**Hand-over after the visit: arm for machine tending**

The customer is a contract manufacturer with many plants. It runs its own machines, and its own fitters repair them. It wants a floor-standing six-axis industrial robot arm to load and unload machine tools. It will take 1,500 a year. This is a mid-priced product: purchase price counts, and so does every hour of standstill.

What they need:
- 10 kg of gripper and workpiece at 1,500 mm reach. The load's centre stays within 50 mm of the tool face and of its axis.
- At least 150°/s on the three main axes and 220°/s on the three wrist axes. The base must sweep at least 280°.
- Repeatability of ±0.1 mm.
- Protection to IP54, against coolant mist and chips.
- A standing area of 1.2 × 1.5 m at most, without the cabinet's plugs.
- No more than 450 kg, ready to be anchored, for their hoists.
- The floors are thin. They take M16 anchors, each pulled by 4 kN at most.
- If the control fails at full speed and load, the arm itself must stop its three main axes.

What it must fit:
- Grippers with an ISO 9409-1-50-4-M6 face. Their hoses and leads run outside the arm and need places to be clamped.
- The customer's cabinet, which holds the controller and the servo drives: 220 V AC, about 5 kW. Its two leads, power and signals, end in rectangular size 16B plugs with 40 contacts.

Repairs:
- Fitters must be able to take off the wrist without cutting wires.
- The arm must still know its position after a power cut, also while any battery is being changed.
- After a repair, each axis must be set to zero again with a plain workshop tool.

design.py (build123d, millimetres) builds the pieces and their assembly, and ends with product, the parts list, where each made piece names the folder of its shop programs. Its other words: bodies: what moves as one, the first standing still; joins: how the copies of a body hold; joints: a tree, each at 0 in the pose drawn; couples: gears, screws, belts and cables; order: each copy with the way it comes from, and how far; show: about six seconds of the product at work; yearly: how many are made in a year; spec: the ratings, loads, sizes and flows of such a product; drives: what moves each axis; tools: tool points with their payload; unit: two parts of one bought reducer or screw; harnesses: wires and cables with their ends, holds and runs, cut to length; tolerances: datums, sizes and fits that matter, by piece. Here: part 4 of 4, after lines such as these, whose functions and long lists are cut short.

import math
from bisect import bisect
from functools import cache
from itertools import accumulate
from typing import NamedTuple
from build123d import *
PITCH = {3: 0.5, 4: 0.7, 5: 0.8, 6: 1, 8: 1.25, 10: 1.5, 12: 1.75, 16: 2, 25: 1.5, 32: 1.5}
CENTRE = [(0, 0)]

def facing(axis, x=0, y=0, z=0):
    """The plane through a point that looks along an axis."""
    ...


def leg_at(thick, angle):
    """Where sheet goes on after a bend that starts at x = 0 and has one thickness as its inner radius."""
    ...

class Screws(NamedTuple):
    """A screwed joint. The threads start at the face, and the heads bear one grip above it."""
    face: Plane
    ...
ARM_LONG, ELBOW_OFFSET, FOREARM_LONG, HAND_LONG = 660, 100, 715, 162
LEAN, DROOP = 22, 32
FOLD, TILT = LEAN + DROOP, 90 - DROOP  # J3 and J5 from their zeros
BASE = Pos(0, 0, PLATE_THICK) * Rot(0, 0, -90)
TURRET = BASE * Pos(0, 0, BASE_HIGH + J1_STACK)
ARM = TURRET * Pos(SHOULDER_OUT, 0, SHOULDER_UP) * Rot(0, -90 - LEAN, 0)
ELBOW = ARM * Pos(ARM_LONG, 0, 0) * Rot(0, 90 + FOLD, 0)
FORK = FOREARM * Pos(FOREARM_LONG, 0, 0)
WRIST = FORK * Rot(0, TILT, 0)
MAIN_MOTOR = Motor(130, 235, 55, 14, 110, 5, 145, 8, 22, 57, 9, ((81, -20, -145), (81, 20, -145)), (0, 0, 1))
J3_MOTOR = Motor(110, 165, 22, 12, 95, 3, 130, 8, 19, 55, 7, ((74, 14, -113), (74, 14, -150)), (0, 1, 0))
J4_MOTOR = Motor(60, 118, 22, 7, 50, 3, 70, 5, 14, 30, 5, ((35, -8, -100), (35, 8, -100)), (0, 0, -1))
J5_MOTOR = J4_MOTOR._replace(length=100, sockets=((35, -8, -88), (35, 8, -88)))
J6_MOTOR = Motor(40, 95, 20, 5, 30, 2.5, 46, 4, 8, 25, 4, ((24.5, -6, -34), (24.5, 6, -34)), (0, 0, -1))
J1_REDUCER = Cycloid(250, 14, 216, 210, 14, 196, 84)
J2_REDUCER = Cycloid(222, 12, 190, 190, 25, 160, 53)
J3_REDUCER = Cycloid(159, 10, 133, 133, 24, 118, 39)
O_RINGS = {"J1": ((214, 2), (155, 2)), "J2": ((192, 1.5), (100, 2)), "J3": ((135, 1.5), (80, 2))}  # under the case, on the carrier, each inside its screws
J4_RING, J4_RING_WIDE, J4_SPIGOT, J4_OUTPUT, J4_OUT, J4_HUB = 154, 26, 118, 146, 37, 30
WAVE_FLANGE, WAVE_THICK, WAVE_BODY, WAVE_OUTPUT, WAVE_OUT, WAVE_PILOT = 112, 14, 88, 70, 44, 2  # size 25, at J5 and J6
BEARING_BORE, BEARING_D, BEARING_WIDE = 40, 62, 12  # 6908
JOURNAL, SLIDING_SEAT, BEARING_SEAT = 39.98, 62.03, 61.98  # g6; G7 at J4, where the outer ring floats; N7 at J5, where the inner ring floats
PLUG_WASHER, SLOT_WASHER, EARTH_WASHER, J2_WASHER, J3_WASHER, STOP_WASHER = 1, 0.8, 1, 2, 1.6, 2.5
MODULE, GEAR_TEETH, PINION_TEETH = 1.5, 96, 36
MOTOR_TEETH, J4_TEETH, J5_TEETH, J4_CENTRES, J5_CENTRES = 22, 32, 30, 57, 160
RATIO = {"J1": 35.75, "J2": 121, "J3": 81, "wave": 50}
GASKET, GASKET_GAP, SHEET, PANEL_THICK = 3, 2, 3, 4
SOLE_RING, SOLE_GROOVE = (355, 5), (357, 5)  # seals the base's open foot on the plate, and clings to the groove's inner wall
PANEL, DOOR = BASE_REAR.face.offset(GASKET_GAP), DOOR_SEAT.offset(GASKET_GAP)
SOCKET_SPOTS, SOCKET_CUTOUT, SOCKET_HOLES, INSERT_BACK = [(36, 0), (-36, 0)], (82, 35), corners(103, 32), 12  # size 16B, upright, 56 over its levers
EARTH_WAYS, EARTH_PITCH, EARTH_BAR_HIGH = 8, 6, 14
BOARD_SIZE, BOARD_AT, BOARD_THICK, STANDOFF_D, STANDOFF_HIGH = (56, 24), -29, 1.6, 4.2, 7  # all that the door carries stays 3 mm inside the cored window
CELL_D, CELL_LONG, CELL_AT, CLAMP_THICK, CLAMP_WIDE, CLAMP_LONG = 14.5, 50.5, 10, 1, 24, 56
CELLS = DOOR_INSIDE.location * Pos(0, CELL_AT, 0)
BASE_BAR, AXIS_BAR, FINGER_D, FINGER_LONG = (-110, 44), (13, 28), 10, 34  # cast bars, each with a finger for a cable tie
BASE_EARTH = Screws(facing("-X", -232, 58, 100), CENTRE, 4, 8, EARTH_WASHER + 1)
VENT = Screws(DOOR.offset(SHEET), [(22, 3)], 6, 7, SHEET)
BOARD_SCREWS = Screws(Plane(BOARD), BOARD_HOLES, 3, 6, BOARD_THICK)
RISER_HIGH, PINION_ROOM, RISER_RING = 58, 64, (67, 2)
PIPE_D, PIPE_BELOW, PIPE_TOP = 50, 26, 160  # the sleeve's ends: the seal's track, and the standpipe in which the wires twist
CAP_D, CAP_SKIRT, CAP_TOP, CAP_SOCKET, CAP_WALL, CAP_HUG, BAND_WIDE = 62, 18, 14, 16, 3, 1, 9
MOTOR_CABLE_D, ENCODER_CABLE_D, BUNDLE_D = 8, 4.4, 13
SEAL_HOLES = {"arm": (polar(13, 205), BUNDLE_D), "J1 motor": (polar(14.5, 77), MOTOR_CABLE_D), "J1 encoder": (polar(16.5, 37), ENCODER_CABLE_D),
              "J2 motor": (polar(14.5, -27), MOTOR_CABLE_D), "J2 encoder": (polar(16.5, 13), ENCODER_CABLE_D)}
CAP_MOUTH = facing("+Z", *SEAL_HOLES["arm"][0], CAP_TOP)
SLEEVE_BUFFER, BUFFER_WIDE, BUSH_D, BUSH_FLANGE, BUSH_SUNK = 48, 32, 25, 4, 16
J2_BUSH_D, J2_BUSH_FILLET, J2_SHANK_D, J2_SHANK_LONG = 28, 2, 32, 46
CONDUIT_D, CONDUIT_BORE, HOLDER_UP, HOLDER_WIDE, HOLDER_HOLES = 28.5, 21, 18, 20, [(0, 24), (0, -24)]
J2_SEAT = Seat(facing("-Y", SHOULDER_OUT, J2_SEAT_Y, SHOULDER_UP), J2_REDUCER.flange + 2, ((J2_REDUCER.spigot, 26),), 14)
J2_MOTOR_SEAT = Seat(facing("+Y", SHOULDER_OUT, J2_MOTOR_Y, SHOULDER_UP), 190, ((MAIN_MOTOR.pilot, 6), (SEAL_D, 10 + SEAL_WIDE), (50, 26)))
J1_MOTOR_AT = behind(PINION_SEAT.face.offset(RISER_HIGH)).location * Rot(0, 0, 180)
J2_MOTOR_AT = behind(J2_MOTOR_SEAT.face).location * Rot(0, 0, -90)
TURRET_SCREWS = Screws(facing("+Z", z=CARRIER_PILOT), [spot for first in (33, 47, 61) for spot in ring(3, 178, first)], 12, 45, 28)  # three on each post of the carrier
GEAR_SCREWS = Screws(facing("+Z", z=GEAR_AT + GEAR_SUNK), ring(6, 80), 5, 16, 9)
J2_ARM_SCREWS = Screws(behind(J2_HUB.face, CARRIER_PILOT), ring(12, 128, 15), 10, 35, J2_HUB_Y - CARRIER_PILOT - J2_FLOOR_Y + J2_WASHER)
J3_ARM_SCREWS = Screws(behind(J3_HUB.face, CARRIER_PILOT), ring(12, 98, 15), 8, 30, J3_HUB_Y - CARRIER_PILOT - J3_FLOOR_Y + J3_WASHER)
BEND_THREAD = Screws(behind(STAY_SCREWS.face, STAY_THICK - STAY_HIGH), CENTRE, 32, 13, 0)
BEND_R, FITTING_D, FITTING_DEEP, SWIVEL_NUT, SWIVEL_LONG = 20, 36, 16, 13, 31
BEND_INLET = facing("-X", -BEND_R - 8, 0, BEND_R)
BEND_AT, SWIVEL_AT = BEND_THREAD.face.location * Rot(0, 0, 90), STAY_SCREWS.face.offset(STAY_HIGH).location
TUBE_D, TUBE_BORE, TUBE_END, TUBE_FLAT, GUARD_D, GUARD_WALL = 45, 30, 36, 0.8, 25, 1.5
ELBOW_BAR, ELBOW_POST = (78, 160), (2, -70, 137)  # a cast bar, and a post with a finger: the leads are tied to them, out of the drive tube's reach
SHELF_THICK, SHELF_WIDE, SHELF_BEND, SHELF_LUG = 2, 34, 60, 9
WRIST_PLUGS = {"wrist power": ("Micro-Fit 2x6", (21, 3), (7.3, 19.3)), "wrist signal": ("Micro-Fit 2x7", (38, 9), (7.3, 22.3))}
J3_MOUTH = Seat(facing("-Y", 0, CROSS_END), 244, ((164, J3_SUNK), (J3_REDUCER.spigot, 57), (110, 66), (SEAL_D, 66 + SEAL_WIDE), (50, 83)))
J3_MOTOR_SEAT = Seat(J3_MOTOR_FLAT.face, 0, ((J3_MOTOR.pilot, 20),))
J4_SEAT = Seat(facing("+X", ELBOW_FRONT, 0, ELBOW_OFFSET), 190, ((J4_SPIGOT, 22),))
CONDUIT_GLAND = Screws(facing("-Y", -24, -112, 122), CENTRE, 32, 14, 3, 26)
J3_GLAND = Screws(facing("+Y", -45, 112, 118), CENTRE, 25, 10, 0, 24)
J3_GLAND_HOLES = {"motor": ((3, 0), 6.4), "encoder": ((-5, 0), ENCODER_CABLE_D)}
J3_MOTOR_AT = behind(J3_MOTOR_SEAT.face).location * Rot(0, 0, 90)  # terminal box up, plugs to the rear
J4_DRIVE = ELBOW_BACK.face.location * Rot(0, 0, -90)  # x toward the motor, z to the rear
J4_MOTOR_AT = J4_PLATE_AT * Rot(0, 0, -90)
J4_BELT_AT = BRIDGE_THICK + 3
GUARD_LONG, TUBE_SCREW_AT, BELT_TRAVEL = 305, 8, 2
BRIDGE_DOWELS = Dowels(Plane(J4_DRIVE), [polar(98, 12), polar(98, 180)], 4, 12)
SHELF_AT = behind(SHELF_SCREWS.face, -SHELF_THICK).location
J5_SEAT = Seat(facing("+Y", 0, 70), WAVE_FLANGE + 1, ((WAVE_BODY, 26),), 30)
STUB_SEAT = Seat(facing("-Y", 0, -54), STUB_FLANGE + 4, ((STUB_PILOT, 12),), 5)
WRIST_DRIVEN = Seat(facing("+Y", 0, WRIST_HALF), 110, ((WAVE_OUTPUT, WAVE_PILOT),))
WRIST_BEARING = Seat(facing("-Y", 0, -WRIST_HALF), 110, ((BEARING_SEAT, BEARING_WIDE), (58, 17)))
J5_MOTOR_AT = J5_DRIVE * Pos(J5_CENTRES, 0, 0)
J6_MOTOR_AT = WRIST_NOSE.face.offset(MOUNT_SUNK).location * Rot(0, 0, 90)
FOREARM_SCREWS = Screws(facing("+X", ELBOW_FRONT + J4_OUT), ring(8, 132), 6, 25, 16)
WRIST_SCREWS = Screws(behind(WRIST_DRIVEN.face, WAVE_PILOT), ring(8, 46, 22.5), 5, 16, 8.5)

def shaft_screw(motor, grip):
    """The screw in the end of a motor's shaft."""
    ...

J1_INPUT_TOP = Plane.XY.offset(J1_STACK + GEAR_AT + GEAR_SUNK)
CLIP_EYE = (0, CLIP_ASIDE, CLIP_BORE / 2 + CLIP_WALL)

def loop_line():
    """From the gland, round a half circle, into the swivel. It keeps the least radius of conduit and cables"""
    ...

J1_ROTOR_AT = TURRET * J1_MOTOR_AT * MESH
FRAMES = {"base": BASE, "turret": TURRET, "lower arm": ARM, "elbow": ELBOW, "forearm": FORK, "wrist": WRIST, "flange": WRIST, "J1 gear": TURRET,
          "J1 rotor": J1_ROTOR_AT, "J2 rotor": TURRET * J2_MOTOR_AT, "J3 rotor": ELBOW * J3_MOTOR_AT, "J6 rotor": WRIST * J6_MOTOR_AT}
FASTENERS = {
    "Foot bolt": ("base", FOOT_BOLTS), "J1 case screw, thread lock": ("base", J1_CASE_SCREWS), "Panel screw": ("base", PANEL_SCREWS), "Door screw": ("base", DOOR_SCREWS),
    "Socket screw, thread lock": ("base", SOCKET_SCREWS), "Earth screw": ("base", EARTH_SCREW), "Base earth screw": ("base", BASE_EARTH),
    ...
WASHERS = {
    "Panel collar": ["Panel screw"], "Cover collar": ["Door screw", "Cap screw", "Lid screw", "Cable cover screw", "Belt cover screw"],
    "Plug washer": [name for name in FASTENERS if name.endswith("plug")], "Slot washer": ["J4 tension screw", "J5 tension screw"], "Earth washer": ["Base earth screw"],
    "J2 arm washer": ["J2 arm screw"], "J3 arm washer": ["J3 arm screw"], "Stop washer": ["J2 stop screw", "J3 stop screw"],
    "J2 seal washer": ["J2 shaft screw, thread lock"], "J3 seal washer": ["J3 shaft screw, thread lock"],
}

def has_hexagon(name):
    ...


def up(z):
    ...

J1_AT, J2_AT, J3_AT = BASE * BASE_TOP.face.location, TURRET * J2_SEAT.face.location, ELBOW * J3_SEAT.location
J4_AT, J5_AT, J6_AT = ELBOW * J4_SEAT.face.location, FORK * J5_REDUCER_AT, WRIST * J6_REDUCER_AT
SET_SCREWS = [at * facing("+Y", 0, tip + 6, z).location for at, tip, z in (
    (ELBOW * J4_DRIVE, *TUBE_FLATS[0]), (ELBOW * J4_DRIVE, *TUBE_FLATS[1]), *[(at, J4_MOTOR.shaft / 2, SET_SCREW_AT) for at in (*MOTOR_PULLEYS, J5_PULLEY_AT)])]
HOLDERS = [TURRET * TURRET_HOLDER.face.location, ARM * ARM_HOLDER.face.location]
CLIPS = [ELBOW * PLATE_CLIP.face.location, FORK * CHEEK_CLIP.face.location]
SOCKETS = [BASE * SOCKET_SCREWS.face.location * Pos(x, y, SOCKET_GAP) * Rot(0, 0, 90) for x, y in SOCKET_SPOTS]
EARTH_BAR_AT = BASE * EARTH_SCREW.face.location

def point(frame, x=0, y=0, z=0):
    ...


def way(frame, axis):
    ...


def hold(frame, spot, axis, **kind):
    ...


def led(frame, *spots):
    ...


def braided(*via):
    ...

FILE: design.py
# The drives, the 24 V and 5 V supplies, the contactors and the stop circuit are in the cabinet; the arm's wiring ends at the base's two sockets.
# Rails:  U, V, W    220 V from the axis's own servo drive, by the power socket: J1 7.5 A; J2 9 A; J3 5 A; J4 2.6 A; J5 1.6 A; J6 1 A (peaks to 3 x, for seconds)
#         brakes     24 V from each drive's brake output, by the power socket: J1, J2 0.9 A; J3 0.7 A; J4 to J6 0.3 A; they close when the stop button cuts the drives
#         encoders   5 V 0.1 A and a twisted RS-485 pair from each drive's feedback input, by the signal socket and one screened cable each
#         back-up    3.6 V 50 uA an encoder, from the battery board through the same cables
#         earth      from the power socket's leading PE contact to a bar on the panel, and from there to the base and to each motor, which earths its link
#                    (under 0.1 ohm to J6); the lower arm carries no motor, and the wires pass it in closed insulating conduit
# Outside the castings every lead has a jacket, or lies in the conduit, which is of highly flexible polyurethane. The motor cables' jackets end under the cable seal:
# from there the cores hang loose, and take the twist of J1. The encoder cables take it in their jackets, at 305 degrees a metre, and must be of a kind rated for 360. The J6 encoder's jacket ends in the fork, and its pairs cross J5 as loose twisted cores.
# axis: motor, its place, amps, phase wire, earth wire, brake amps, brake wire
SERVOS = {
    "J1": (MAIN_MOTOR, TURRET * J1_MOTOR_AT, 7.5, "1.5 mm2", "1.5 mm2", 0.9, "0.34 mm2"), "J2": (MAIN_MOTOR, TURRET * J2_MOTOR_AT, 9, "1.5 mm2", "1.5 mm2", 0.9, "0.34 mm2"),
    "J3": (J3_MOTOR, ELBOW * J3_MOTOR_AT, 5, "0.75 mm2", "0.75 mm2", 0.7, "0.34 mm2"), "J4": (J4_MOTOR, ELBOW * J4_MOTOR_AT, 2.6, "AWG20", "AWG18", 0.3, "AWG24"),
    "J5": (J5_MOTOR, FORK * J5_MOTOR_AT, 1.6, "AWG22", "AWG18", 0.3, "AWG24"), "J6": (J6_MOTOR, WRIST * J6_MOTOR_AT, 1, "AWG24", "AWG18", 0.3, "AWG24"),
}
ENCODER_CORES, BACKUP_CORES = (("5V", "red"), ("0V", "black"), ("SD+", "blue"), ("SD-", "violet")), (("VBAT", "brown"), ("GND", "white"))
SEAL_AT = {name: TURRET * Pos(*spot, PIPE_TOP + CAP_TOP / 2) for name, (spot, _) in SEAL_HOLES.items()}
J3_GLAND_AT = {name: ELBOW * J3_GLAND.face.location * Pos(*spot, 12) for name, (spot, _) in J3_GLAND_HOLES.items()}
JACKETS = {"J1": MOTOR_CABLE_D, "J2": MOTOR_CABLE_D, "J3": J3_GLAND_HOLES["motor"][1]}

ENDS = {
    **{name: {"on": f"{socket} housing-1", "drawn": f"{socket} insert-1", "by": "heavy-duty 40", **contacts, "keyed": "coding pins", "fitted_in_place": True,
              "at": point(at, z=-INSERT_BACK), "out": way(at, "-Z")}
       for at, name, socket, contacts in zip(SOCKETS, ("power", "signal"), ("Socket", "Signal socket"), ({"amps": 10}, {"amps": 4, "mm2": 0.5}))},
    "earth": {"on": "Earth bar-1", "by": "spring", "pitch": EARTH_PITCH, "at": point(EARTH_BAR_AT, z=EARTH_BAR_HIGH), "out": way(BASE, "+X"), "row": way(BASE, "+Z")},
    "base earth": {"on": "Base earth screw-1", "by": "ring M4", "after": "Base earth screw-1", "at": point(BASE * BASE_EARTH.at(EARTH_WASHER)[0]), "out": way(BASE, "-Y"), "row": way(BASE, "-X")},
    "backup": {"board": "Battery board-1", "ref": "J3"},
    **{f"{axis} cable": {"by": "strip", "body": "turret", "at": point(SEAL_AT[f"{axis} motor"], z=-20), "along": way(TURRET, "+Z")} for axis in ("J1", "J2")},
}
WIRES = [["PE", "power.PE", "earth.7", "2.5 mm2 flex green-yellow"], ["PE", "earth.8", "base earth.1", "2.5 mm2 flex green-yellow"]]
CABLES, WRIST_ENDS, WRIST_WIRES, WRIST_CABLES = [], {}, [], []
# two plug pairs in the elbow part the wrist's wires, so that the J4 belt and the forearm come off without cutting them
SHELF_LEG = ELBOW * SHELF_AT * leg_at(SHELF_THICK, SHELF_BEND)
for name, (plug, spot, _) in WRIST_PLUGS.items():
    pair = {"on": "Plug bracket-1", "by": plug, "at": point(SHELF_LEG, *spot, SHELF_THICK / 2), "row": way(ELBOW, "+Y")}
    ENDS[name] = {**pair, "out": way(SHELF_LEG, "+Z"), "mates": f"Wrist.{name}", "fitted_in_place": True}
    WRIST_ENDS[name] = {**pair, "out": way(SHELF_LEG, "-Z"), "mates": f"Arm.{name}"}
# a third pair, between two ties on the elbow's bar, parts the jacketed cable that leaves for the J3 motor
J3_PAIR = {"body": "elbow", "by": "Mini-Fit 2x3", "at": point(ELBOW, ELBOW_BAR[0] - 12, 0, ELBOW_BAR[1]), "row": way(ELBOW, "+Z")}
ENDS["J3 cable"] = {**J3_PAIR, "out": way(ELBOW, "-Y"), "mates": "J3 lead.J3 cable", "fitted_in_place": True}
J3_ENDS, J3_CABLES = {"J3 cable": {**J3_PAIR, "out": way(ELBOW, "+Y"), "mates": "Arm.J3 cable"}}, []
WRIST_ENDS["J6 cable"] = {"by": "strip", "body": "forearm", "at": point(FORK, -84, -62, 25), "along": way(FORK, "+X")}


def encoder_cable(cores, start, first, end, last, screen_pin):
    """The seventh core is the screen's drain wire."""
    return {"kind": "7x0.08 screened twisted-pair robot cable", "d": ENCODER_CABLE_D, "from": start, "to": end,
            "cores": [*[[net, str(first + pin), str(last + pin), colour, 0.1 if pin < 3 else 0.001] for pin, (net, colour) in enumerate(cores, 1)],
                      ["SCREEN", str(screen_pin), str(last + 7), "grey", 0]]}


def motor_cable(leads, kind, d, start, end):
    return {"kind": kind, "d": d, "from": start, "to": end, "cores": [[net, str(pin), str(pin), f"{colour} {size}", load] for pin, (net, size, colour, load) in enumerate(leads, 1)]}


def motor_wires(leads, start, first, end, last, earth=""):
    return [[net, earth if earth and net == "PE" else f"{start}.{first + pin}", f"{end}.{last + pin}", f"{size} PTFE flex {colour}", load]
            for pin, (net, size, colour, load) in enumerate(leads, 1)]


for k, (axis, (servo, place, amps, phase_wire, earth_wire, brake_amps, brake_wire)) in enumerate(SERVOS.items()):
    plugs, in_wrist = ("M17 6", "M12 8") if axis in JACKETS else ("Micro-Fit 2x3", "Micro-Fit 2x4"), axis > "J4"
    for name, plug, mouth in zip(("motor", "encoder"), plugs, servo.sockets):
        ends = WRIST_ENDS if in_wrist else J3_ENDS if (axis, name) == ("J3", "motor") else ENDS
        ends[f"{axis} {name}"] = {"on": f"{axis} motor stator-1", "by": plug, "at": point(place, *mouth), "out": way(place, servo.plug_way),
                                  "row": way(place, "+X" if servo.plug_way[1] else "+Y"), "keyed": "a printed sleeve names the axis", "fitted_in_place": not in_wrist}
    leads = [*[(f"{axis}_{phase}", phase_wire, colour, amps) for phase, colour in zip("UVW", ("red", "white", "black"))],
             ("PE", earth_wire, "green-yellow", 0), *[(f"{axis}_BRAKE{pole}", brake_wire, colour, brake_amps) for pole, colour in zip("+-", ("orange", "grey"))]]
    cores = [*[(f"{axis}_{net}", colour) for net, colour in ENCODER_CORES], *BACKUP_CORES]
    motor_end, encoder_end, pins_before = ("wrist power", "wrist signal", k - 4) if in_wrist else (f"{axis} {'cable' if axis in JACKETS else 'motor'}", f"{axis} encoder", 0)
    WIRES += motor_wires(leads, "power", 6 * k, motor_end, 6 * pins_before, f"earth.{k + 1}")
    WIRES += [[net, f"backup.{2 * k + pin}", f"signal.{6 * k + 4 + pin}", f"AWG26 PTFE {colour}", 0.001] for pin, (net, colour) in enumerate(BACKUP_CORES, 1)]
    CABLES.append(encoder_cable(cores, "signal", 6 * k, encoder_end, 7 * pins_before, 37 + k // 2))
    if axis in JACKETS:
        kind = f"4x{phase_wire.split()[0]}+2x{brake_wire.split()[0]} PUR robot cable"
        (J3_CABLES if axis == "J3" else CABLES).append(motor_cable(leads, kind, JACKETS[axis], motor_end, f"{axis} motor"))
    if in_wrist:
        WRIST_WIRES += motor_wires(leads, motor_end, 6 * pins_before, f"{axis} motor", 0)
        WRIST_CABLES.append(encoder_cable(cores, encoder_end, 7 * pins_before, "J6 cable" if axis == "J6" else "J5 encoder", 0, 7 * pins_before + 7))
    if axis == "J6":
        WRIST_WIRES += [[net, f"J6 cable.{pin}", f"J6 encoder.{pin}", f"AWG28 PTFE flex {colour}", load] for net, _, pin, colour, load in WRIST_CABLES[-1]["cores"]]

HOLDS = {
    "base tie": hold(BASE, (BASE_BAR[0] - 22, 0, BASE_BAR[1] - 15), "+X", tie="Base-1"),
    "axis tie": hold(BASE, (AXIS_BAR[0] - 15, 0, AXIS_BAR[1] + 18), "+Z", tie="Base-1"),
    **{f"{name} seal": hold(at, (0, 0, 0), "+Z", by="Cable seal-1", after="Cable seal-1") for name, at in SEAL_AT.items()},
    "conduit end": hold(TURRET * up(PIPE_TOP) * CAP_MOUTH.location, (0, 0, CAP_SOCKET / 2), "+Z", by="Cable seal-1", after="Cable seal-1"),
    **{f"holder {k}": hold(at, (0, 0, HOLDER_UP), "+X", by=f"Conduit holder-{k}", after=f"Conduit holder-{k}") for k, at in enumerate(HOLDERS, 1)},
    "bend": hold(ARM * BEND_AT * BEND_INLET.location, (0, 0, FITTING_DEEP / 2), "-Z", by="Conduit bend-1", after="Conduit bend-1"),
    "gland": hold(ELBOW * CONDUIT_GLAND.face.location, (0, 0, -6), "-Z", by="Conduit gland-1", after="Conduit gland-1"),
    "post tie": hold(ELBOW, Vector(ELBOW_POST) + (16, 0, -12), "+X", tie="Elbow housing-1"),
    "elbow tie": hold(ELBOW, (ELBOW_BAR[0] - 11, -38, ELBOW_BAR[1]), "+Y", tie="Elbow housing-1"),
    "encoder tie": hold(ELBOW, (ELBOW_BAR[0] - 2, 22, ELBOW_BAR[1] + 9), "+Y", tie="Elbow housing-1"),
    "J3 gland": hold(J3_GLAND_AT["encoder"], (0, 0, 0), "+Z", by="J3 cable gland-1", after="J3 cable gland-1"),
}
WRIST_HOLDS = {
    **{f"clip {k + 1}": hold(at, CLIP_EYE, "+X", by=f"Cable clip-{k + 1}") for k, at in enumerate(CLIPS)},
    "J6 tie": hold(WRIST, (20, 0, 24.5), "+X", tie="J6 motor stator-1", after="J6 motor screw-1"),
}
RUNS = [
    ["power", 185, *led(BASE, (-205, 30, 85), (-175, 10, 45)), "base tie"], ["signal", 185, *led(BASE, (-205, -30, 85), (-175, -10, 45)), "base tie"],
    ["earth", 175, *led(BASE, (-200, 0, 95), (-170, 0, 50)), "base tie"], ["base earth", 90, *led(BASE, (-222, 12, 98)), "earth"],
    ["backup", 150, *led(BASE, (-200, -40, 112)), "signal"],
    ["base tie", 160, *led(BASE, (-45, 0, 14)), "axis tie"],
    ["axis tie", 459, *led(SEAL_AT["arm"], (0, 0, -265), (0, 0, -60)), "arm seal", 15, "conduit end"],
    *[["axis tie", 438, *led(SEAL_AT[f"{axis} motor"], (0, 0, -265), (0, 0, -60)), f"{axis} cable", 20, f"{axis} motor seal"] for axis in ("J1", "J2")],
    *[["axis tie", 459, *led(SEAL_AT[hole], (0, 0, -265), (0, 0, -60)), f"{hole} seal"] for hole in ("J1 encoder", "J2 encoder")],
    ["J1 motor seal", 275, *led(TURRET, (-28, 24, 208), (-78, 36, 175), (-85, 85, 150)), "J1 motor"],
    ["J1 encoder seal", 235, *led(TURRET, (-22, 26, 218), (-70, 30, 192), (-81, 58, 180)), "J1 encoder"],
    ["J2 motor seal", 245, *led(TURRET, (28, 18, 203), (62, 27, 192), (115, 55, 160)), "J2 motor"],
    ["J2 encoder seal", 266, *led(TURRET, (32, 22, 204), (66, 28, 194), (96, 36, 162), (150, 64, 148)), "J2 encoder"],
    {"via": ["conduit end", 460, *led(TURRET, (-85, -12, 265), (-160, -40, 180), (-120, -85, 92)), "holder 1",
             400, *led(TURRET, (70, -175, 85), (160, -215, 160), (160, -200, 250)), "holder 2", 544, *led(ARM, (230, -195, 0), (420, -206, 0)), "bend"], "cover": f"grey conduit {CONDUIT_BORE}"},
    ["bend", 419, *led(ARM * BEND_AT, (-8, 0, 12), (0, 0, -20)), *led(ELBOW, *[loop_line() @ (k / 8) for k in range(7, 0, -1)]), "gland"],
    ["gland", 76, "wrist power"], ["gland", 73, "wrist signal"], ["gland", 65, "post tie"],
    *[["post tie", long, *led(ELBOW, (55, -52, z)), end] for end, long, z in (("J4 motor", 85, 138), ("J4 encoder", 104, 146))],
    ["post tie", 90, "elbow tie", 27, "J3 cable"],
    ["elbow tie", 63, "encoder tie", 200, *led(ELBOW, (45, 48, 162), (-25, 62, 138)), "J3 gland", 185, *led(ELBOW, (-70, 168, 124), (-108, 172, 106), (-95, 172, 76)), "J3 encoder"],
]
WRIST_RUNS = [
    ["wrist power", 48, "clip 1"], ["wrist signal", 48, "clip 1"],
    braided("clip 1", 905, *led(ELBOW, (-128, -52, 50), (-154, -26, 75), (-120, 0, 100), (170, 0, 100)), *led(FORK, (-262, 0, 0), (-205, -25, 22), (-160, -55, 25)), "clip 2"),
    *[braided("clip 2", 220, *led(FORK, (-75, -68, 5), (-105, -72, z - 12), (-175, -66, z)), end) for end, z in (("J5 motor", -8), ("J5 encoder", 8))],
    # The loose cores lie along J5 from the cover to the far wall of the wrist body. They are tied with J5 at its zero, and twist by 1,500 degrees a metre at most, where the thickest bears 2,000.
    ["clip 2", 28, "J6 cable"],
    {"via": ["J6 cable", 235, *led(FORK, (-35, -80, 8), (-8, -76, 2), (-3, -50, 3)), *led(WRIST, (-10, -20, 0), (-14, 10, 4), (-6, 16, 22)), "J6 tie"], "cover": "twisted"},
    ["J6 tie", 31, "J6 motor"], ["J6 tie", 30, "J6 encoder"],
]
HARNESSES = [
    {"name": "Arm", "after": "J3 hub grease plug-1", "ends": ENDS, "holds": HOLDS, "runs": RUNS, "wires": WIRES, "cables": CABLES},
    {"name": "J3 lead", "after": "J3 hub grease plug-1", "ends": J3_ENDS, "cables": J3_CABLES,
     "holds": {"gland": hold(J3_GLAND_AT["motor"], (0, 0, 0), "+Z", by="J3 cable gland-1", after="J3 cable gland-1"),
               "tie": hold(ELBOW, (ELBOW_BAR[0] - 11, 32, ELBOW_BAR[1]), "+Y", tie="Elbow housing-1")},
     "runs": [["J3 cable", 21, "tie", 180, *led(ELBOW, (40, 56, 150), (-20, 68, 128)), "gland", 240, *led(ELBOW, (-65, 174, 120), (-120, 170, 108), (-130, 140, 84), (-105, 127, 74)), "J3 motor"]]},
    {"name": "Wrist", "after": "Cheek clip screw-1", "ends": WRIST_ENDS, "holds": WRIST_HOLDS, "runs": WRIST_RUNS, "wires": WRIST_WIRES, "cables": WRIST_CABLES},
    *[{"name": f"Cell {k} lead", "after": "@clamp", "runs": [["cell", 45, "plug"]],
       "ends": {"cell": {"on": f"Backup cell-{k}", "by": "lead", "at": point(BASE * CELLS, side * CELL_D / 2, -20, CELL_D), "out": way(BASE * CELLS, "+Z")},
                "plug": {"board": "Battery board-1", "ref": f"J{k}", "keyed": "either cell may take either socket"}},
       "wires": [[f"CELL{k}", "cell.1", "plug.1", "AWG26 red", 0.001], ["GND", "cell.2", "plug.2", "AWG26 black", 0.001]]} for k, side in ((1, -1), (2, 1))],
]

# ---------------------------------------------------------------- product

RED, BLACK, BRIGHT, DARK, LIME = "#d01c2c paint", "#1c1c1e paint", "steel", "blackened steel", "#c8dc5a plastic"
IRON, CAST_ALLOY, STEEL, ALLOY, GEAR_STEEL = "ductile iron", "aluminium A356", "mild steel S235", "aluminium 6061-T6", "case-hardening steel 16MnCr5"  # the A356 castings are T6
TOUGH_STEEL = "alloy steel 42CrMo4"  # bar and castings are quenched and tempered

MADE = {
    "Floor plate": (STEEL, BLACK), "Base": (IRON, BLACK), "J1 stop block": (TOUGH_STEEL, BLACK), "Connector panel": (STEEL, BLACK), "Battery door": (STEEL, BLACK),
    "Battery board": ("FR4", "green"), "Battery clamp": ("galvanised steel DX51D", "zinc steel"), "Centre gear": (GEAR_STEEL, BRIGHT), "J1 pinion": (GEAR_STEEL, BRIGHT),
    "J1 cable sleeve": ("steel C45", DARK), "Turret": (IRON, RED), "J1 stop dog": (TOUGH_STEEL, RED), "J1 motor flange": (ALLOY, RED), "Cable bracket": (STEEL, RED),
    "J2 stop bush": (TOUGH_STEEL, DARK), "Stop bush": (TOUGH_STEEL, DARK), "Lower arm": (CAST_ALLOY, RED), "Elbow housing": (CAST_ALLOY, RED), "J4 drive tube": ("aluminium 7075-T6", "aluminium"),
    "J4 cable sleeve": (ALLOY, "aluminium"), "J4 bearing plate": (ALLOY, "aluminium"), "J4 motor plate": (STEEL, "zinc steel"), "J5 motor plate": (STEEL, "zinc steel"),
    "Motor pulley": (ALLOY, "aluminium"), "J4 pulley": (ALLOY, "aluminium"), "J5 pulley": (ALLOY, "aluminium"), "Elbow cap": ("ABS", "#222426 plastic"),
    "Forearm": (CAST_ALLOY, RED), "Wrist fork": (CAST_ALLOY, RED), "Fork lid": ("aluminium 5052-H32", RED), "J5 stub": ("steel C45", DARK),
    "Wrist cover": ("ABS", "#303236 plastic"), "Wrist body": (CAST_ALLOY, RED), "J6 mount": ("steel C45", DARK), "Tool flange": ("steel C45", DARK),
    "Cable seal": ("rubber EPDM", "black rubber"), "Conduit bracket": (STEEL, "zinc steel"), "Plug bracket": ("galvanised steel DX51D", "zinc steel"),
    **{f"{name} gasket": ("foam", "black rubber") for name in ("Panel", "Door", "Cap", "Lid", "Cover")},  # closed-cell CR sponge
}


def threads(joint, face, depth=0):
    """The tapped holes that a bought unit has for a joint."""
    joint = joint.on(face)
    return [{"male": False, "d": joint.d, "pitch": PITCH[joint.d], "from": point(a), "to": point(b)} for a, b in zip(joint.at(0), joint.at(-(depth or joint.thread_depth)))]


def stud(d, long):
    return [{"male": True, "d": d, "pitch": PITCH[d], "from": [0, 0, 0], "to": [0, 0, -long]}]


def bought(name, grams, finish=BRIGHT, material="steel", **more):
    return {"bought": name, "grams": grams, "finish": finish, "material": material, **more}


def motor_pieces(axis, motor, rating, brake, grams):
    name = f"AC servo motor 220 V {rating} 3000 rpm (4500 rpm at most), frame {motor.frame}, keyed shaft, with 24 V brake {brake} N m and 17-bit multi-turn absolute encoder"
    end = shaft_screw(motor, 3)
    return {f"{axis} motor stator": bought(name, 0.78 * grams, BLACK, "aluminium"),
            f"{axis} motor rotor": bought(name, 0.22 * grams, threads=threads(end, end.face) if motor.shaft != J4_MOTOR.shaft else [])}


def cycloid_pieces(axis, unit, size, joint, grams, input_grams, finish, input_threads=()):
    name = f"two-stage cycloidal reducer {size}, ratio {RATIO[axis]}:1, with angular contact main bearings and output seal"
    return {f"{axis} reducer case": bought(name, 0.42 * grams, finish), f"{axis} reducer input": bought(name, input_grams, threads=input_threads),
            f"{axis} reducer carrier": bought(name, 0.58 * grams, threads=threads(joint, Plane.XY.offset(unit.out))),
            **{f"{axis} {side} O-ring": {"bought": f"ORING {bore}x{cord}"} for side, (bore, cord) in zip(("case", "carrier"), O_RINGS[axis])}}


def wave_pieces(axis, size, kind, grams, finish, output_threads, input_threads=()):
    name = f"strain wave reducer size {size}, ratio {RATIO['wave']}:1, {kind}, sealed, with crossed roller bearing"
    return {f"{axis} reducer case": bought(name, 0.45 * grams, finish), f"{axis} reducer output": bought(name, 0.4 * grams, threads=output_threads),
            f"{axis} wave generator": bought(name, 0.15 * grams, threads=input_threads)}


WAVE_THREADS = threads(WRIST_SCREWS, Plane.XY.offset(WAVE_OUT))
HUB_THREAD = threads(Screws(Plane.XY, CENTRE, 4, 6, 0), facing("+Y", 0, 27, TUBE_SCREW_AT - J4_HUB), 7)
SOCKET = "heavy-duty bulkhead socket, size 16B, 40 male crimp contacts and leading PE, 10 A 250 V, coded"
SIGNAL_SOCKET = "heavy-duty bulkhead socket, size 16B, with high-density signal modules and 40 male D-sub crimp contacts for 0.08 to 0.5 mm2, 4 A 50 V, coded"
SWIVEL = "rotary conduit fitting with female thread M32 x 1.5, sealing on AD28.5 to IP66"
PIECES = {
    **{name: {"folder": name.lower().replace(" ", "_"), "material": material, "finish": finish} for name, (material, finish) in MADE.items()},
    **{name: {"bought": f"{'ISO4017' if has_hexagon(name) else 'ISO4762'} M{joint.d}x{joint.length}", "finish": "zinc steel"} for name, (_, joint) in FASTENERS.items()},
    **{name: {"bought": f"ISO4762 M{FASTENERS[name][1].d}x{FASTENERS[name][1].length} 12.9", "finish": DARK} for name in ("Stop block screw", "Dog screw", "J2 stop screw")},
    **motor_pieces("J1", MAIN_MOTOR, "1.8 kW 6 N m", 12, 8600), **motor_pieces("J2", MAIN_MOTOR, "2.4 kW 7.7 N m", 12, 9400),
    **motor_pieces("J3", J3_MOTOR, "1.2 kW 4 N m", 8, 6000), **motor_pieces("J4", J4_MOTOR, "400 W 1.27 N m", 1.5, 1500),
    **motor_pieces("J5", J5_MOTOR, "200 W 0.64 N m", 1.5, 1150), **motor_pieces("J6", J6_MOTOR, "100 W 0.32 N m", 0.35, 600),
    **cycloid_pieces("J1", J1_REDUCER, "100C, hollow", TURRET_SCREWS, 17500, 2000, BRIGHT, threads(GEAR_SCREWS, J1_INPUT_TOP)),
    **cycloid_pieces("J2", J2_REDUCER, "80E", J2_ARM_SCREWS, 12700, 400, "#55585c paint"), **cycloid_pieces("J3", J3_REDUCER, "42N", J3_ARM_SCREWS, 6300, 950, DARK),
    **wave_pieces("J4", 32, "hollow shaft", 3200, DARK, threads(FOREARM_SCREWS, Plane.XY.offset(J4_OUT), 10), HUB_THREAD),
    **wave_pieces("J5", 25, "input shaft", 1500, BRIGHT, WAVE_THREADS), **wave_pieces("J6", 25, "keyed hub", 1500, BRIGHT, WAVE_THREADS),
    "Foot dowel": {"bought": "ISO2338 10x20"}, "Link dowel": bought("diamond locating pin 6 x 16", 3), "Plate dowel": {"bought": "ISO2338 4x12"},
    "Foot washer": {"bought": "ISO7089 M16"}, "Set screw, thread lock": {"bought": "ISO4026 M4x6"}, "Sleeve O-ring": {"bought": "ORING 55x3"},
    "Foot diamond pin": bought("diamond locating pin 10 x 20", 10), "Plate diamond pin": bought("diamond locating pin 4 x 12", 1),
    "Standoff": bought("blind self-clinching standoff BSO-M3-10", 1, threads=threads(BOARD_SCREWS._replace(spots=CENTRE), Plane.XY.offset(SHEET + STANDOFF_HIGH), STANDOFF_HIGH)),
    "Vent nut": {"bought": "ISO4035 M6"}, "Slot washer": {"bought": "ISO7089 M4"}, "J2 arm washer": {"bought": "ISO7089 M10"}, "J3 arm washer": {"bought": "ISO7089 M8"},  # 300 HV on the arm
    "Stop washer": bought("large washer ISO 7093, 10.5 x 30 x 2.5", 12, DARK), "Tube key": bought("parallel key DIN 6885 A 3 x 3 x 16", 1),
    "Wrist dowel": bought("diamond locating pin 4 x 12", 1), "Stub bush": bought("ribbed nylon cable bush for hole 32", 6, "white plastic", "PA6"),
    "Sump lip seal": bought("radial shaft lip seal 50 x 68 x 8 NBR", 18, "black rubber", "rubber NBR"),
    "Earth bar": bought("earth terminal bar with 8 spring terminals 2.5 mm2", 45, "brass", "brass"),
    **{name: {"bought": f"ORING {bore}x{cord}"} for name, (bore, cord) in (("J1 flange O-ring", RISER_RING), ("Sole O-ring", SOLE_RING))},
    "Panel collar": bought("headed compression limiter for M4, 6 x 6", 1), "Cover collar": bought("headed compression limiter for M4, 6 x 5", 0.9),
    "Plug washer": bought("copper sealing ring DIN 7603 A 8 x 11.5", 0.5, "copper", "copper"), "Earth washer": bought("serrated lock washer DIN 6798 A 4.3", 0.2),
    "Edge bush": bought("ribbed nylon end bush for tube 25 x 1.5", 1.5, "white plastic", "PA6"), "J6 end cap": bought("end cap seal 12 x 4 NBR", 1, "black rubber", "rubber NBR"),
    "Cell pad": bought("self-adhesive sponge rubber pad 24 x 24 x 3", 0.3, "black rubber", "foam"),
    "Pinion washer": bought("shaft end washer 8.4 x 28 x 5", 22), "Pinion end cap": bought("end cap seal 30 x 6 NBR", 5, "black rubber", "rubber NBR"),
    "J2 seal washer": bought("bonded seal washer 8.7 x 13 x 1, steel with NBR lip", 0.5), "J3 seal washer": bought("bonded seal washer 6.7 x 10 x 1, steel with NBR lip", 0.3),
    "Bearing inner ring": bought("deep groove ball bearing 6908-2RS C3, 40 x 62 x 12", 50), "Bearing outer ring": bought("deep groove ball bearing 6908-2RS C3, 40 x 62 x 12", 62),
    "Lip seal": bought("radial shaft lip seal 40 x 58 x 8 NBR", 14, "black rubber", "rubber NBR"),
    "J4 belt": bought("toothed belt HTD 250-5M-9", 9, "black rubber", "rubber CR"), "J5 belt": bought("toothed belt HTD 450-5M-9", 16, "black rubber", "rubber CR"),
    "J1 buffer": bought("polyurethane stop pad 50 x 36 x 20, 95 Shore A, with two counterbored holes for M4", 40, LIME, "TPU"),
    **{name: bought(f"polyurethane buffer sleeve {SLEEVE_BUFFER} x {bore} x {BUFFER_WIDE}, 95 Shore A, {colour}", 50, finish, "TPU")
       for name, bore, colour, finish in (("J2 buffer", J2_BUSH_D, "yellow", LIME), ("J3 buffer", BUSH_D, "black", "black rubber"))},
    "Socket housing": bought(SOCKET, 190, "grey paint", "aluminium"), "Socket insert": bought(SOCKET, 70, "light grey plastic", "PC"),
    "Signal socket housing": bought(SIGNAL_SOCKET, 190, "grey paint", "aluminium"), "Signal socket insert": bought(SIGNAL_SOCKET, 70, "light grey plastic", "PC"),
    "Socket gasket": bought("flange gasket for a bulkhead housing of size 16B, NBR", 6, "black rubber", "rubber NBR"),
    "Vent": bought("breather vent M6, IP67", 8, threads=stud(VENT.d, VENT.length)),
    "Backup cell": bought("lithium cell ER14505 3.6 V with leads and plug, for the encoders", 19, "#1e6ec8 plastic", "steel"),
    "Conduit holder": bought("hinged conduit clamp AD28.5", 18, "#c8cacc plastic", "PA6"),
    "Conduit gland": bought("conduit gland M32 x 1.5, sealing on AD28.5 to IP66, with strain relief for 11 to 16", 36, "#dcdedf plastic", "PA6", threads=stud(CONDUIT_GLAND.d, CONDUIT_GLAND.length)),
    "Conduit bend": bought("90 degree conduit fitting M32 x 1.5, sealing on AD28.5 to IP66", 38, "#dcdedf plastic", "PA6", threads=stud(BEND_THREAD.d, BEND_THREAD.length)),
    "Swivel body": bought(SWIVEL, 15, "#55585c plastic", "PA6", threads=threads(BEND_THREAD, facing("-Z"), SWIVEL_NUT - 2)), "Swivel sleeve": bought(SWIVEL, 15, "#55585c plastic", "PA6"),
    "Conduit loop": bought("corrugated conduit AD28.5, 350 long", 35, "grey plastic", "PA6"),
    "Cell bumper": bought("push-in rubber bumper 6 x 5.5", 0.3, "black rubber", "rubber EPDM"),
    "Pipe clamp": bought("worm-drive hose clamp DIN 3017, 50 to 70 x 9", 20), "Conduit clamp": bought("worm-drive hose clamp DIN 3017, 25 to 40 x 9", 16),
    "Cable clip": bought("nylon P-clip 9.5 mm", 1, "white plastic", "PA6"),
    "Gland washer": bought("sealing washer M32", 5, "black plastic", "PA6"),
    "J3 cable gland": bought("split cable gland M25 x 1.5 with slit two-hole insert, 6.4 and 4.4", 20, "black plastic", "PA6", threads=stud(J3_GLAND.d, J3_GLAND.length)),
}


def one(*names):
    return [name if name[-1].isdigit() else f"{name}-1" for name in names]


def each(name, count=0):
    return [f"{name}-{k + 1}" for k in range(count or len(FASTENERS[name][1].spots))]


def under(fastener):
    """The washers or collars of a joint."""
    return [f"{name}-{k}" for name, joints in WASHERS.items() for k, owner in enumerate((joint for joint in joints for _ in each(joint)), 1) if owner == fastener]

BODIES = {
    "base": one("Floor plate", "Base"),
    "turret": one("Turret", "J1 reducer carrier", "J1 carrier O-ring", "J1 cable sleeve", "Cable seal", "Pipe clamp", "Conduit clamp", *each("Sleeve O-ring", 2), "J1 stop dog", "J1 motor flange", "J1 motor stator",
                  "J1 flange O-ring", *each("Lip seal", 2), "Cable bracket", "Conduit holder-1", "Link dowel-4", "J2 motor stator", "J2 reducer case", "J2 case O-ring", *each("J2 stop bush", 2), *each("J2 buffer", 2)),
    "lower arm": one("Lower arm", "J2 reducer carrier", "J2 carrier O-ring", "J3 reducer carrier", "J3 carrier O-ring", *each("Link dowel", 2), "Conduit holder-2",
                     "Conduit bracket", "Conduit bend", "Swivel body", "Stop bush", "J3 buffer"),
    "elbow": one("Elbow housing", "J3 reducer case", "J3 case O-ring", "Lip seal-3", "J3 motor stator", "Gland washer", "Conduit gland", "Conduit loop", "Swivel sleeve", "J3 cable gland", "Plug bracket", "J4 reducer case",
                 "Bearing outer ring-1", "Plate dowel", "Plate diamond pin", "J4 bearing plate", "J4 motor plate", "J4 motor stator", "J4 belt", "Cable clip-1", "Cap gasket", "Elbow cap"),
    "forearm": one("Forearm", "J4 reducer output", "J4 cable sleeve", *each("Edge bush", 2), "Wrist fork", "Link dowel-3", "Lid gasket", "Fork lid", "J5 motor plate", "J5 motor stator", "J5 reducer case",
                   "J5 belt", "J5 stub", "Stub bush", "Wrist dowel-1", "Cable clip-2", "Bearing inner ring-2", *each("Cover gasket", 2), *each("Wrist cover", 2)),
    "wrist": one("Wrist body", "J5 reducer output", "Bearing outer ring-2", "J6 mount", "J6 motor stator", "J6 reducer case", "Wrist dowel-2"),
    "flange": one("Tool flange", "J6 reducer output", "J6 end cap", "Wrist dowel-3"),
    "J1 gear": one("J1 reducer input", "Centre gear"), "J1 rotor": one("J1 motor rotor", "J1 pinion", "Pinion washer", "Pinion end cap"),
    "J2 rotor": one("J2 motor rotor", "J2 reducer input"), "J3 rotor": one("J3 motor rotor", "J3 reducer input"),
    "J4 input": one("J4 wave generator", "J4 drive tube", *each("Tube key", 2), "Bearing inner ring-1", "J4 pulley", "Set screw, thread lock-1", "Set screw, thread lock-2"),
    "J4 rotor": one("J4 motor rotor", "Motor pulley-1", "Set screw, thread lock-3"),
    "J5 input": one("J5 wave generator", "J5 pulley", "Set screw, thread lock-5"), "J5 rotor": one("J5 motor rotor", "Motor pulley-2", "Set screw, thread lock-4"),
    "J6 rotor": one("J6 motor rotor", "J6 wave generator"),
}
for fastener, (carrier_body, _) in FASTENERS.items():
    BODIES[carrier_body] += each(fastener) + under(fastener)


def hinge(name, on, moves, frame, axis="+Z", **more):
    return {"name": name, "type": "hinge", "on": on, "moves": moves, "at": point(frame), "axis": way(frame, axis), **more}


def in_line(face, dowels, side):
    """Dowel holes that put a second bearing on a bore's axis."""
    return [{"at": point(face.location, x, y, side * dowels.length / 4), "d": dowels.d, "size": "H7", "position": 0.04} for x, y in dowels.spots]


def coaxial(seat, step, other, datums=(), features=()):
    """A reducer's seat and pilot are the datums for the bore that is cut from the other side."""
    (d, deep), top, (other_d, other_deep) = seat.steps[step], seat.steps[step - 1][1] if step else 0, other.steps[0]
    return {"datums": led(seat.face.location, (d / 2 + 2, 0, -top), (d / 2, 0, -(top + deep) / 2)) + list(datums),
            "features": [{"at": point(other.face.location, other_d / 2, 0, -min(other_deep / 2, 3)), "position": 0.04}, *features]}


J4_PILOT = point(J4_SEAT.face.location, J4_SPIGOT / 2, 0, -8)
BRIDGE_BORE = [SLIDING_SEAT / 2, 0, BEARING_WIDE / 2]


def put(frame, axis, travel, *names):
    return {"put": [name if name[0] == "@" else one(name)[0] for name in names], "from": way(frame, axis), "travel": travel}


def drive_in(name, further=0):
    body, joint = FASTENERS[name]
    return put(FRAMES[body] * joint.face.location, "+Z", joint.length + 15 + further, *each(name))


def with_washers(name, further=0):
    step = drive_in(name, further)
    return [{**step, "put": under(name)}, step]


def group(name, frame, axis, travel, *steps):
    return [{"group": name, "steps": list(steps)}, put(frame, axis, travel, f"@{name}")]


def motor(axis):
    return f"{axis} motor stator", f"{axis} motor rotor"


def reducer(axis):
    return [f"{axis} {part}" for part in (("reducer case", "reducer carrier", "reducer input") if axis < "J4" else ("reducer case", "reducer output", "wave generator"))]


def start(*names):
    return {"put": one(*names)}


def with_o_ring(axis, frame, travel, pin):
    """On the bench the pin is pressed in, with the carrier's back on an anvil, and the O-ring is greased into the case's groove."""
    return group(f"{axis} reducer", frame, "+Z", travel, start(*reducer(axis)), put(frame, "+Z", 20, pin), put(frame, "-Z", 100, f"{axis} case O-ring"))


DOOR_AT, PANEL_AT = BASE * DOOR.location, BASE * PANEL.location
# The tension screws are only started at their step, and tightened once the belt is on; the reducers are greased before their plugs go in
ORDER = [
    start("Floor plate"), put(BASE, "+Z", 30, "Foot dowel", "Foot diamond pin"),
    *group("foot", BASE, "+Z", 60, start("Base"), put(BASE, "-Z", 15, "Sole O-ring")), put(BASE, "+Z", 20, *each("Foot washer", 4)), drive_in("Foot bolt"),
    put(BASE, "+Z", 30, "J1 stop block"), drive_in("Stop block screw"),
    put(BASE, "-Y", 20, "J1 buffer-1"), drive_in("Right buffer screw, thread lock"), put(BASE, "+Y", 20, "J1 buffer-2"), drive_in("Left buffer screw, thread lock"),
    # J1
    put(BASE, "+Z", 40, "Sump lip seal"), *with_washers("J1 drain plug"), *with_o_ring("J1", J1_AT, 100, "Link dowel-4"), drive_in("J1 case screw, thread lock", 50),
    put(BASE, "+Z", 30, "Centre gear"), drive_in("Centre gear screw, thread lock"),
    *group("sleeve", BASE, "+Z", 170, start("J1 cable sleeve"), put(BASE, "-Z", 45, "Sleeve O-ring-1"), put(BASE, "+Z", 130, "Sleeve O-ring-2")),
    put(BASE, "+Z", 170, "J1 carrier O-ring"), put(BASE, "+Z", 180, "Turret"), drive_in("Turret screw"),
    put(BASE, "-X", 80, "J1 stop dog"), drive_in("Dog screw"), *with_washers("J1 grease plug"),
    *group("J1 drive", BASE, "+Z", 380, start("J1 motor flange"), put(BASE, "+Z", 50, "Lip seal-1"), put(BASE, "-Z", 15, "J1 flange O-ring"), put(BASE, "+Z", 70, *motor("J1")),
           put(BASE, "-Z", 70, "J1 pinion"), put(BASE, "-Z", 50, "Pinion washer"), drive_in("J1 shaft screw, thread lock", 30), put(BASE, "-Z", 20, "Pinion end cap")),
    drive_in("J1 motor screw, thread lock", 220), put(BASE, "+Z", 40, "Cable bracket"), drive_in("Bracket screw, thread lock"),
    # J2
    put(TURRET, "+Y", 30, "Lip seal-2"), *with_washers("J2 upper grease plug"), put(TURRET, "+Y", 80, *motor("J2")), drive_in("J2 motor screw", 220),
    *with_o_ring("J2", J2_AT, 100, "Link dowel-1"), drive_in("J2 case screw", 40), *with_washers("J2 shaft screw, thread lock", 50),
    put(TURRET, "-Y", 60, *each("J2 stop bush", 2)), put(TURRET, "-Y", 45, *each("J2 buffer", 2)), *with_washers("J2 stop screw"),
    put(ARM, "-Y", 20, "J2 carrier O-ring"), put(ARM, "-Y", 120, "Lower arm"), *with_washers("J2 arm screw", 90), *with_washers("J2 hub grease plug", 30),
    put(ARM, "+Y", 45, "Stop bush"), put(ARM, "+Y", 45, "J3 buffer"), *with_washers("J3 stop screw"),
    # the elbow, with the drive of J3, is built on a bench
    *group("elbow", ELBOW, "+Y", 80, start("Elbow housing"), put(ELBOW, "-Y", 90, "Lip seal-3"), put(ELBOW, "+Y", 140, *motor("J3")), drive_in("J3 motor screw", 150),
           *with_o_ring("J3", J3_AT, 200, "Link dowel-2"), drive_in("J3 case screw", 30), *with_washers("J3 shaft screw, thread lock", 140),
           put(ELBOW, "-Y", 20, "J3 carrier O-ring"), *with_washers("J3 lower grease plug"), put(ELBOW, "-X", 60, "Plug bracket"), drive_in("Plug bracket screw")),
    *with_washers("J3 arm screw", 40), *with_washers("J3 hub grease plug", 40),
    # The arm's harness comes with its seal, conduit, fittings and gland threaded on, and is drawn in while the elbow is open at both ends.
    # Then its crimped contacts go into their housings, and the holders close round it.
    *group("cable seal", TURRET, "+Z", 25, start("Cable seal"), put(TURRET, "-Z", 20, "Pipe clamp"), put(TURRET, "+Z", 20, "Conduit clamp")),
    put(TURRET, "+Z", 30, "Conduit holder-1"), drive_in("Turret holder screw", 20), put(ARM, "-Y", 70, "Conduit holder-2"), drive_in("Arm holder screw", 40),
    *group("swivel", ARM, "-Y", 70, start("Conduit bend"), put(ARM, "+Z", 60, "Conduit bracket"), put(ARM, "-Y", 20, "Swivel body", "Swivel sleeve")), drive_in("Conduit bracket screw", 60),
    put(ELBOW, "-Y", 50, "Gland washer"), put(ELBOW, "-Y", 60, "Conduit gland"), put(ELBOW, "-Y", 50, "Conduit loop"), put(ELBOW, "+Y", 30, "J3 cable gland"),
    *with_washers("Base earth screw", 30), put(PANEL_AT, "+Z", 20, "Panel gasket"),
    *group("panel", PANEL_AT, "+Z", 40, start("Connector panel"), put(PANEL_AT, "+Z", 10, *each("Socket gasket", 2)), put(PANEL_AT, "+Z", 30, "Socket housing-1", "Socket insert-1"),
           put(PANEL_AT, "+Z", 30, "Signal socket housing", "Signal socket insert"), drive_in("Socket screw, thread lock", 40), put(PANEL_AT, "-Z", 20, "Earth bar"), drive_in("Earth screw")),
    *with_washers("Panel screw", 30),
    # J4; its motor is plugged in as it goes in
    *group("J4 gear", ELBOW, "+X", 290, start(*reducer("J4")),
           *group("J4 tube", ELBOW, "-X", 40, start("J4 drive tube"), put(ELBOW * J4_DRIVE, "+X", 15, *each("Tube key", 2))),
           put(SET_SCREWS[0], "+Z", 70, "Set screw, thread lock-1"), put(ELBOW, "+X", 320, "J4 cable sleeve"), put(ELBOW, "+X", 20, "Edge bush-1"), put(ELBOW, "-X", 20, "Edge bush-2")),
    drive_in("J4 case screw", 15), put(ELBOW, "-X", 20, "Plate dowel", "Plate diamond pin"),
    *group("J4 drive", ELBOW, "-X", 150, start("J4 bearing plate"), put(ELBOW, "+X", 25, "Bearing inner ring-1", "Bearing outer ring-1"),
           put(ELBOW, "+X", 20, "J4 motor plate"), *with_washers("J4 tension screw"),
           *group("J4 motor", ELBOW, "+X", 50, start(*motor("J4")), put(ELBOW, "-X", 30, "Motor pulley-1"), put(SET_SCREWS[2], "+Z", 30, "Set screw, thread lock-3")),
           drive_in("J4 motor screw", 110)),
    drive_in("Bearing plate screw"), *group("J4 belt", ELBOW, "-X", 35, start("J4 pulley"), put(ELBOW, "+X", 15, "J4 belt")), put(SET_SCREWS[1], "+Z", 30, "Set screw, thread lock-2"),
    # forearm and wrist; forearm, wrist body and tool flange get their pins on the bench, so that no press bears on a crossed roller bearing
    *group("pinned forearm", FORK, "+X", 30, start("Forearm"), put(FORK, "+X", 20, "Link dowel-3"), put(FORK, "-X", 20, "Wrist dowel-1")), drive_in("Forearm screw", 30),
    put(FORK, "+X", 30, "Wrist fork"), drive_in("Fork screw", 140),
    put(FORK, "+X", 200, "Lid gasket"), put(FORK, "+X", 200, "Fork lid"), *with_washers("Lid screw"),
    {"group": "pinned wrist", "steps": [start("Wrist body"), put(WRIST, "+Y", 20, "Wrist dowel-2")]},
    {"put": ["@pinned wrist"], "path": [way(WRIST, (0, -1, 0)), way(WRIST, (160, 0, 0))]},  # it passes close to the thin cheek, so that its pin clears the thick one
    put(FORK, "+Y", 70, *reducer("J5")), drive_in("J5 case screw"), drive_in("Wrist screw", 100),
    put(FORK, "-Y", 50, "Bearing inner ring-2", "Bearing outer ring-2"), put(FORK, "-Y", 50, "J5 stub"), drive_in("Stub screw"), put(FORK, "-Y", 40, "Stub bush"),
    *group("J5 drive", FORK, "+Y", 140, start("J5 motor plate"), put(FORK, "-Y", 40, *motor("J5")), drive_in("J5 motor screw", 90),
           put(FORK, "+Y", 30, "Motor pulley-2"), put(SET_SCREWS[3], "+Z", 40, "Set screw, thread lock-4")),
    *with_washers("J5 tension screw", 15), *group("J5 belt", FORK, "+Y", 30, start("J5 pulley"), put(FORK, "-Y", 15, "J5 belt")), put(SET_SCREWS[4], "+Z", 30, "Set screw, thread lock-5"),
    # the wrist's harness
    put(CLIPS[0], "+Z", 20, "Cable clip-1"), drive_in("Plate clip screw"), put(CLIPS[1], "+Z", 20, "Cable clip-2"), drive_in("Cheek clip screw"),
    # J6 is plugged in, and its leads are tied to it, as it goes in
    *group("J6 drive", WRIST, "+X", 110, start("J6 mount"), put(WRIST, "-X", 40, *motor("J6")), drive_in("J6 motor screw", 90)), drive_in("Mount screw"),
    put(WRIST, "+X", 40, *reducer("J6")), drive_in("J6 case screw", 20), drive_in("J6 shaft screw, thread lock", 25), put(WRIST, "+X", 15, "J6 end cap"),
    *group("pinned flange", WRIST, "+X", 20, start("Tool flange"), put(WRIST, "-X", 15, "Wrist dowel-3")), drive_in("Flange screw"),
    # covers
    put(DOOR_AT, "+Z", 20, "Door gasket"),
    *group("door", DOOR_AT, "+Z", 40, start("Battery door"), put(DOOR_AT, "+Z", 20, *each("Standoff", 6)), put(DOOR_AT, "-Z", 20, *each("Cell bumper", 2)),
           put(DOOR_AT, "+Z", 20, "Vent"), put(DOOR_AT, "-Z", 20, "Vent nut"), put(DOOR_AT, "-Z", 20, "Battery board"), drive_in("Board screw"),
           put(DOOR_AT, "-Z", 25, "Backup cell-1"), put(DOOR_AT, "-Z", 25, "Backup cell-2"),
           *group("clamp", DOOR_AT, "-Z", 25, start("Battery clamp"), put(DOOR_AT, "+Z", 15, "Cell pad")), drive_in("Clamp screw")),
    *with_washers("Door screw"), put(ELBOW, "-X", 60, "Cap gasket"), put(ELBOW, "-X", 90, "Elbow cap"), *with_washers("Cap screw", 50),
    put(FORK, "-Y", 20, "Cover gasket-1"), put(FORK, "-Y", 30, "Wrist cover-1"), *with_washers("Cable cover screw", 10),
    put(FORK, "+Y", 30, "Cover gasket-2"), put(FORK, "+Y", 30, "Wrist cover-2"), *with_washers("Belt cover screw", 10),
]

product = {
    "name": "Six-axis industrial robot arm, 10 kg, 1,500 mm",
    "yearly": 1500,
    "pieces": PIECES,
    "bodies": BODIES,
    "joins": [
        *[[copy, "Battery door-1", "press"] for copy in each("Standoff", 6)],  # clinched into the sheet before it is coated
        *[[copy, "Battery door-1", "snap"] for copy in each("Cell bumper", 2)],
        *[[copy, "J4 cable sleeve-1", "press"] for copy in each("Edge bush", 2)],
        ["Pipe clamp-1", "Cable seal-1", "clamp"], ["Conduit clamp-1", "Cable seal-1", "clamp"],
        ["Conduit loop-1", "Conduit gland-1", "snap"], ["Conduit loop-1", "Swivel sleeve-1", "snap"],
        ["J6 end cap-1", "J6 reducer output-1", "press"], ["Pinion end cap-1", "J1 pinion-1", "press"], ["Cell pad-1", "Battery clamp-1", "glue"],
        *[[copy, seat, "press"] for copy, seat in zip(each("Lip seal", 3), one("J1 motor flange", "Turret", "Elbow housing"))],
        ["Bearing outer ring-2", "Wrist body-1", "press"], ["Cable seal-1", "J1 cable sleeve-1", "press"], ["Sump lip seal-1", "Base-1", "press"], ["Stub bush-1", "J5 stub-1", "press"],
        *[[copy, seat, "press"] for copy, seat in zip(each("Wrist dowel", 3), one("Forearm", "Wrist body", "Tool flange"))],
        *[[copy, seat, "press"] for copy, seat in zip(one("Foot dowel", "Foot diamond pin", "Plate dowel", "Plate diamond pin") + each("Link dowel", 4),
                                                      one("Floor plate", "Floor plate", "Elbow housing", "Elbow housing", "J2 reducer carrier", "J3 reducer carrier", "Forearm", "J1 reducer carrier"))],
        ["Bearing inner ring-1", "J4 drive tube-1", "glue"], ["J4 cable sleeve-1", "J4 reducer output-1", "glue"], ["J1 cable sleeve-1", "J1 reducer carrier-1", "glue"],  # retaining compound
    ],
    # the controller's ranges; J2 and J3 meet their buffers 1 to 2 degrees further and J1 26, and the controller keeps the wrist clear of turret, base and floor
    "joints": [
        hinge("J1", "base", "turret", J1_AT, range=[-140, 140]),
        hinge("J2", "turret", "lower arm", J2_AT, "-Z", range=[LEAN - 70, LEAN + 95]),
        hinge("J3", "lower arm", "elbow", J3_AT, "-Z", range=[-85 - FOLD, 75 - FOLD]),
        hinge("J4", "elbow", "forearm", J4_AT, range=[-180, 180]),
        hinge("J5", "forearm", "wrist", FORK, "+Y", range=[-115 - TILT, 115 - TILT]),
        hinge("J6", "wrist", "flange", J6_AT, range=[-360, 360]),
        hinge("J1 gear", "turret", "J1 gear", TURRET), hinge("J1 rotor", "turret", "J1 rotor", J1_ROTOR_AT, "-Z"),
        hinge("J2 rotor", "turret", "J2 rotor", FRAMES["J2 rotor"], "-Z"), hinge("J3 rotor", "elbow", "J3 rotor", FRAMES["J3 rotor"], "-Z"),
        hinge("J4 input", "elbow", "J4 input", J4_AT), hinge("J4 rotor", "elbow", "J4 rotor", ELBOW * J4_MOTOR_AT, "-Z"),
        hinge("J5 input", "forearm", "J5 input", J5_AT, "-Z"), hinge("J5 rotor", "forearm", "J5 rotor", FORK * J5_MOTOR_AT),
        hinge("J6 rotor", "wrist", "J6 rotor", FRAMES["J6 rotor"]),
    ],
    "couples": [
        {"follows": "J1 gear", "drive": "J1", "ratio": RATIO["J1"], "between": one("J1 reducer input", "J1 reducer carrier"), "unit": True},
        {"follows": "J1 rotor", "drive": "J1 gear", "ratio": -GEAR_TEETH / PINION_TEETH, "between": one("J1 pinion", "Centre gear")},
        {"follows": "J2 rotor", "drive": "J2", "ratio": RATIO["J2"], "between": one("J2 reducer input", "J2 reducer carrier"), "unit": True},
        {"follows": "J3 rotor", "drive": "J3", "ratio": -RATIO["J3"], "between": one("J3 reducer input", "J3 reducer carrier"), "unit": True},
        {"follows": "J4 input", "drive": "J4", "ratio": -RATIO["wave"], "between": one("J4 wave generator", "J4 reducer output"), "unit": True},
        {"follows": "J4 rotor", "drive": "J4 input", "ratio": J4_TEETH / MOTOR_TEETH, "between": one("Motor pulley-1", "J4 pulley"), "belt": "J4 belt-1"},
        {"follows": "J5 input", "drive": "J5", "ratio": -RATIO["wave"], "between": one("J5 wave generator", "J5 reducer output"), "unit": True},
        {"follows": "J5 rotor", "drive": "J5 input", "ratio": J5_TEETH / MOTOR_TEETH, "between": one("Motor pulley-2", "J5 pulley"), "belt": "J5 belt-1"},
        {"follows": "J6 rotor", "drive": "J6", "ratio": -RATIO["wave"], "between": one("J6 wave generator", "J6 reducer output"), "unit": True},
    ],
    # motor torque x ratio x 0.8 (cycloidal) or 0.7 (strain wave); the drives limit the peaks of J2 and J3, and J2 runs at 3,490 rpm at its full speed
    "drives": [{"joint": axis, "by": one(*motor(axis)), "rated": rated, "peak": peak, "speed": speed, "brake": True} for axis, rated, peak, speed in (
        ("J1", 455, 1350, 190), ("J2", 740, 1700, 173), ("J3", 258, 620, 223), ("J4", 64, 190, 250), ("J5", 30, 90, 270), ("J6", 11, 33, 336))],
    "tools": [{"on": "Tool flange-1", "at": point(WRIST, HAND_LONG), "payload_kg": 10}],
    "tolerances": {"J4 drive tube": {"features": [{"at": [TUBE_END / 2, 0, J4_BELT_AT + 5], "size": "h7"}]},
                   "J4 pulley": {"features": [{"at": [TUBE_END / 2, 0, 5], "size": "H7"}]},
                   "Turret": coaxial(J2_SEAT, 0, J2_MOTOR_SEAT),
                   # the J4 reducer's pilot places the dowels, and these the drive tube's rear bearing: 0.1 off line at worst, where the hub's play allows 0.3
                   "Elbow housing": coaxial(J3_MOUTH, 1, J3_MOTOR_SEAT, [J4_PILOT], [{"at": J4_PILOT, "size": "H7", "position": 0.05}, *in_line(BRIDGE_DOWELS.face, BRIDGE_DOWELS, -1)]),
                   "J4 bearing plate": {"datums": [[-50, 0, 0], BRIDGE_BORE], "features": [{"at": BRIDGE_BORE, "position": 0.04}, *in_line(Plane.XY, BRIDGE_DOWELS, 1)]},
                   "Wrist fork": coaxial(J5_SEAT, 0, STUB_SEAT), "Wrist body": coaxial(WRIST_DRIVEN, 0, WRIST_BEARING)},
    "harnesses": HARNESSES,
    "order": ORDER,
    "show": [
        {"move": {"J1": -55, "J2": 62, "J3": -38, "J5": -24, "J6": 90}, "seconds": 1.4},
        {"move": {"J1": -20, "J2": 20, "J3": -66, "J5": -46, "J6": 0}, "seconds": 1},
        {"move": {"J1": 25, "J4": 180, "J5": -110, "J6": -180}, "seconds": 1.2},
        {"move": {"J1": 70, "J2": 55, "J3": -36, "J4": 0, "J5": -19, "J6": -270}, "seconds": 1.4},
        {"move": {"J1": 0, "J2": 0, "J3": 0, "J5": 0, "J6": 0}, "seconds": 1.4},
    ],
    "spec": {"grams": 190000 + 188000, "volts": 220, "watts": 5000, "ip": 54},
}
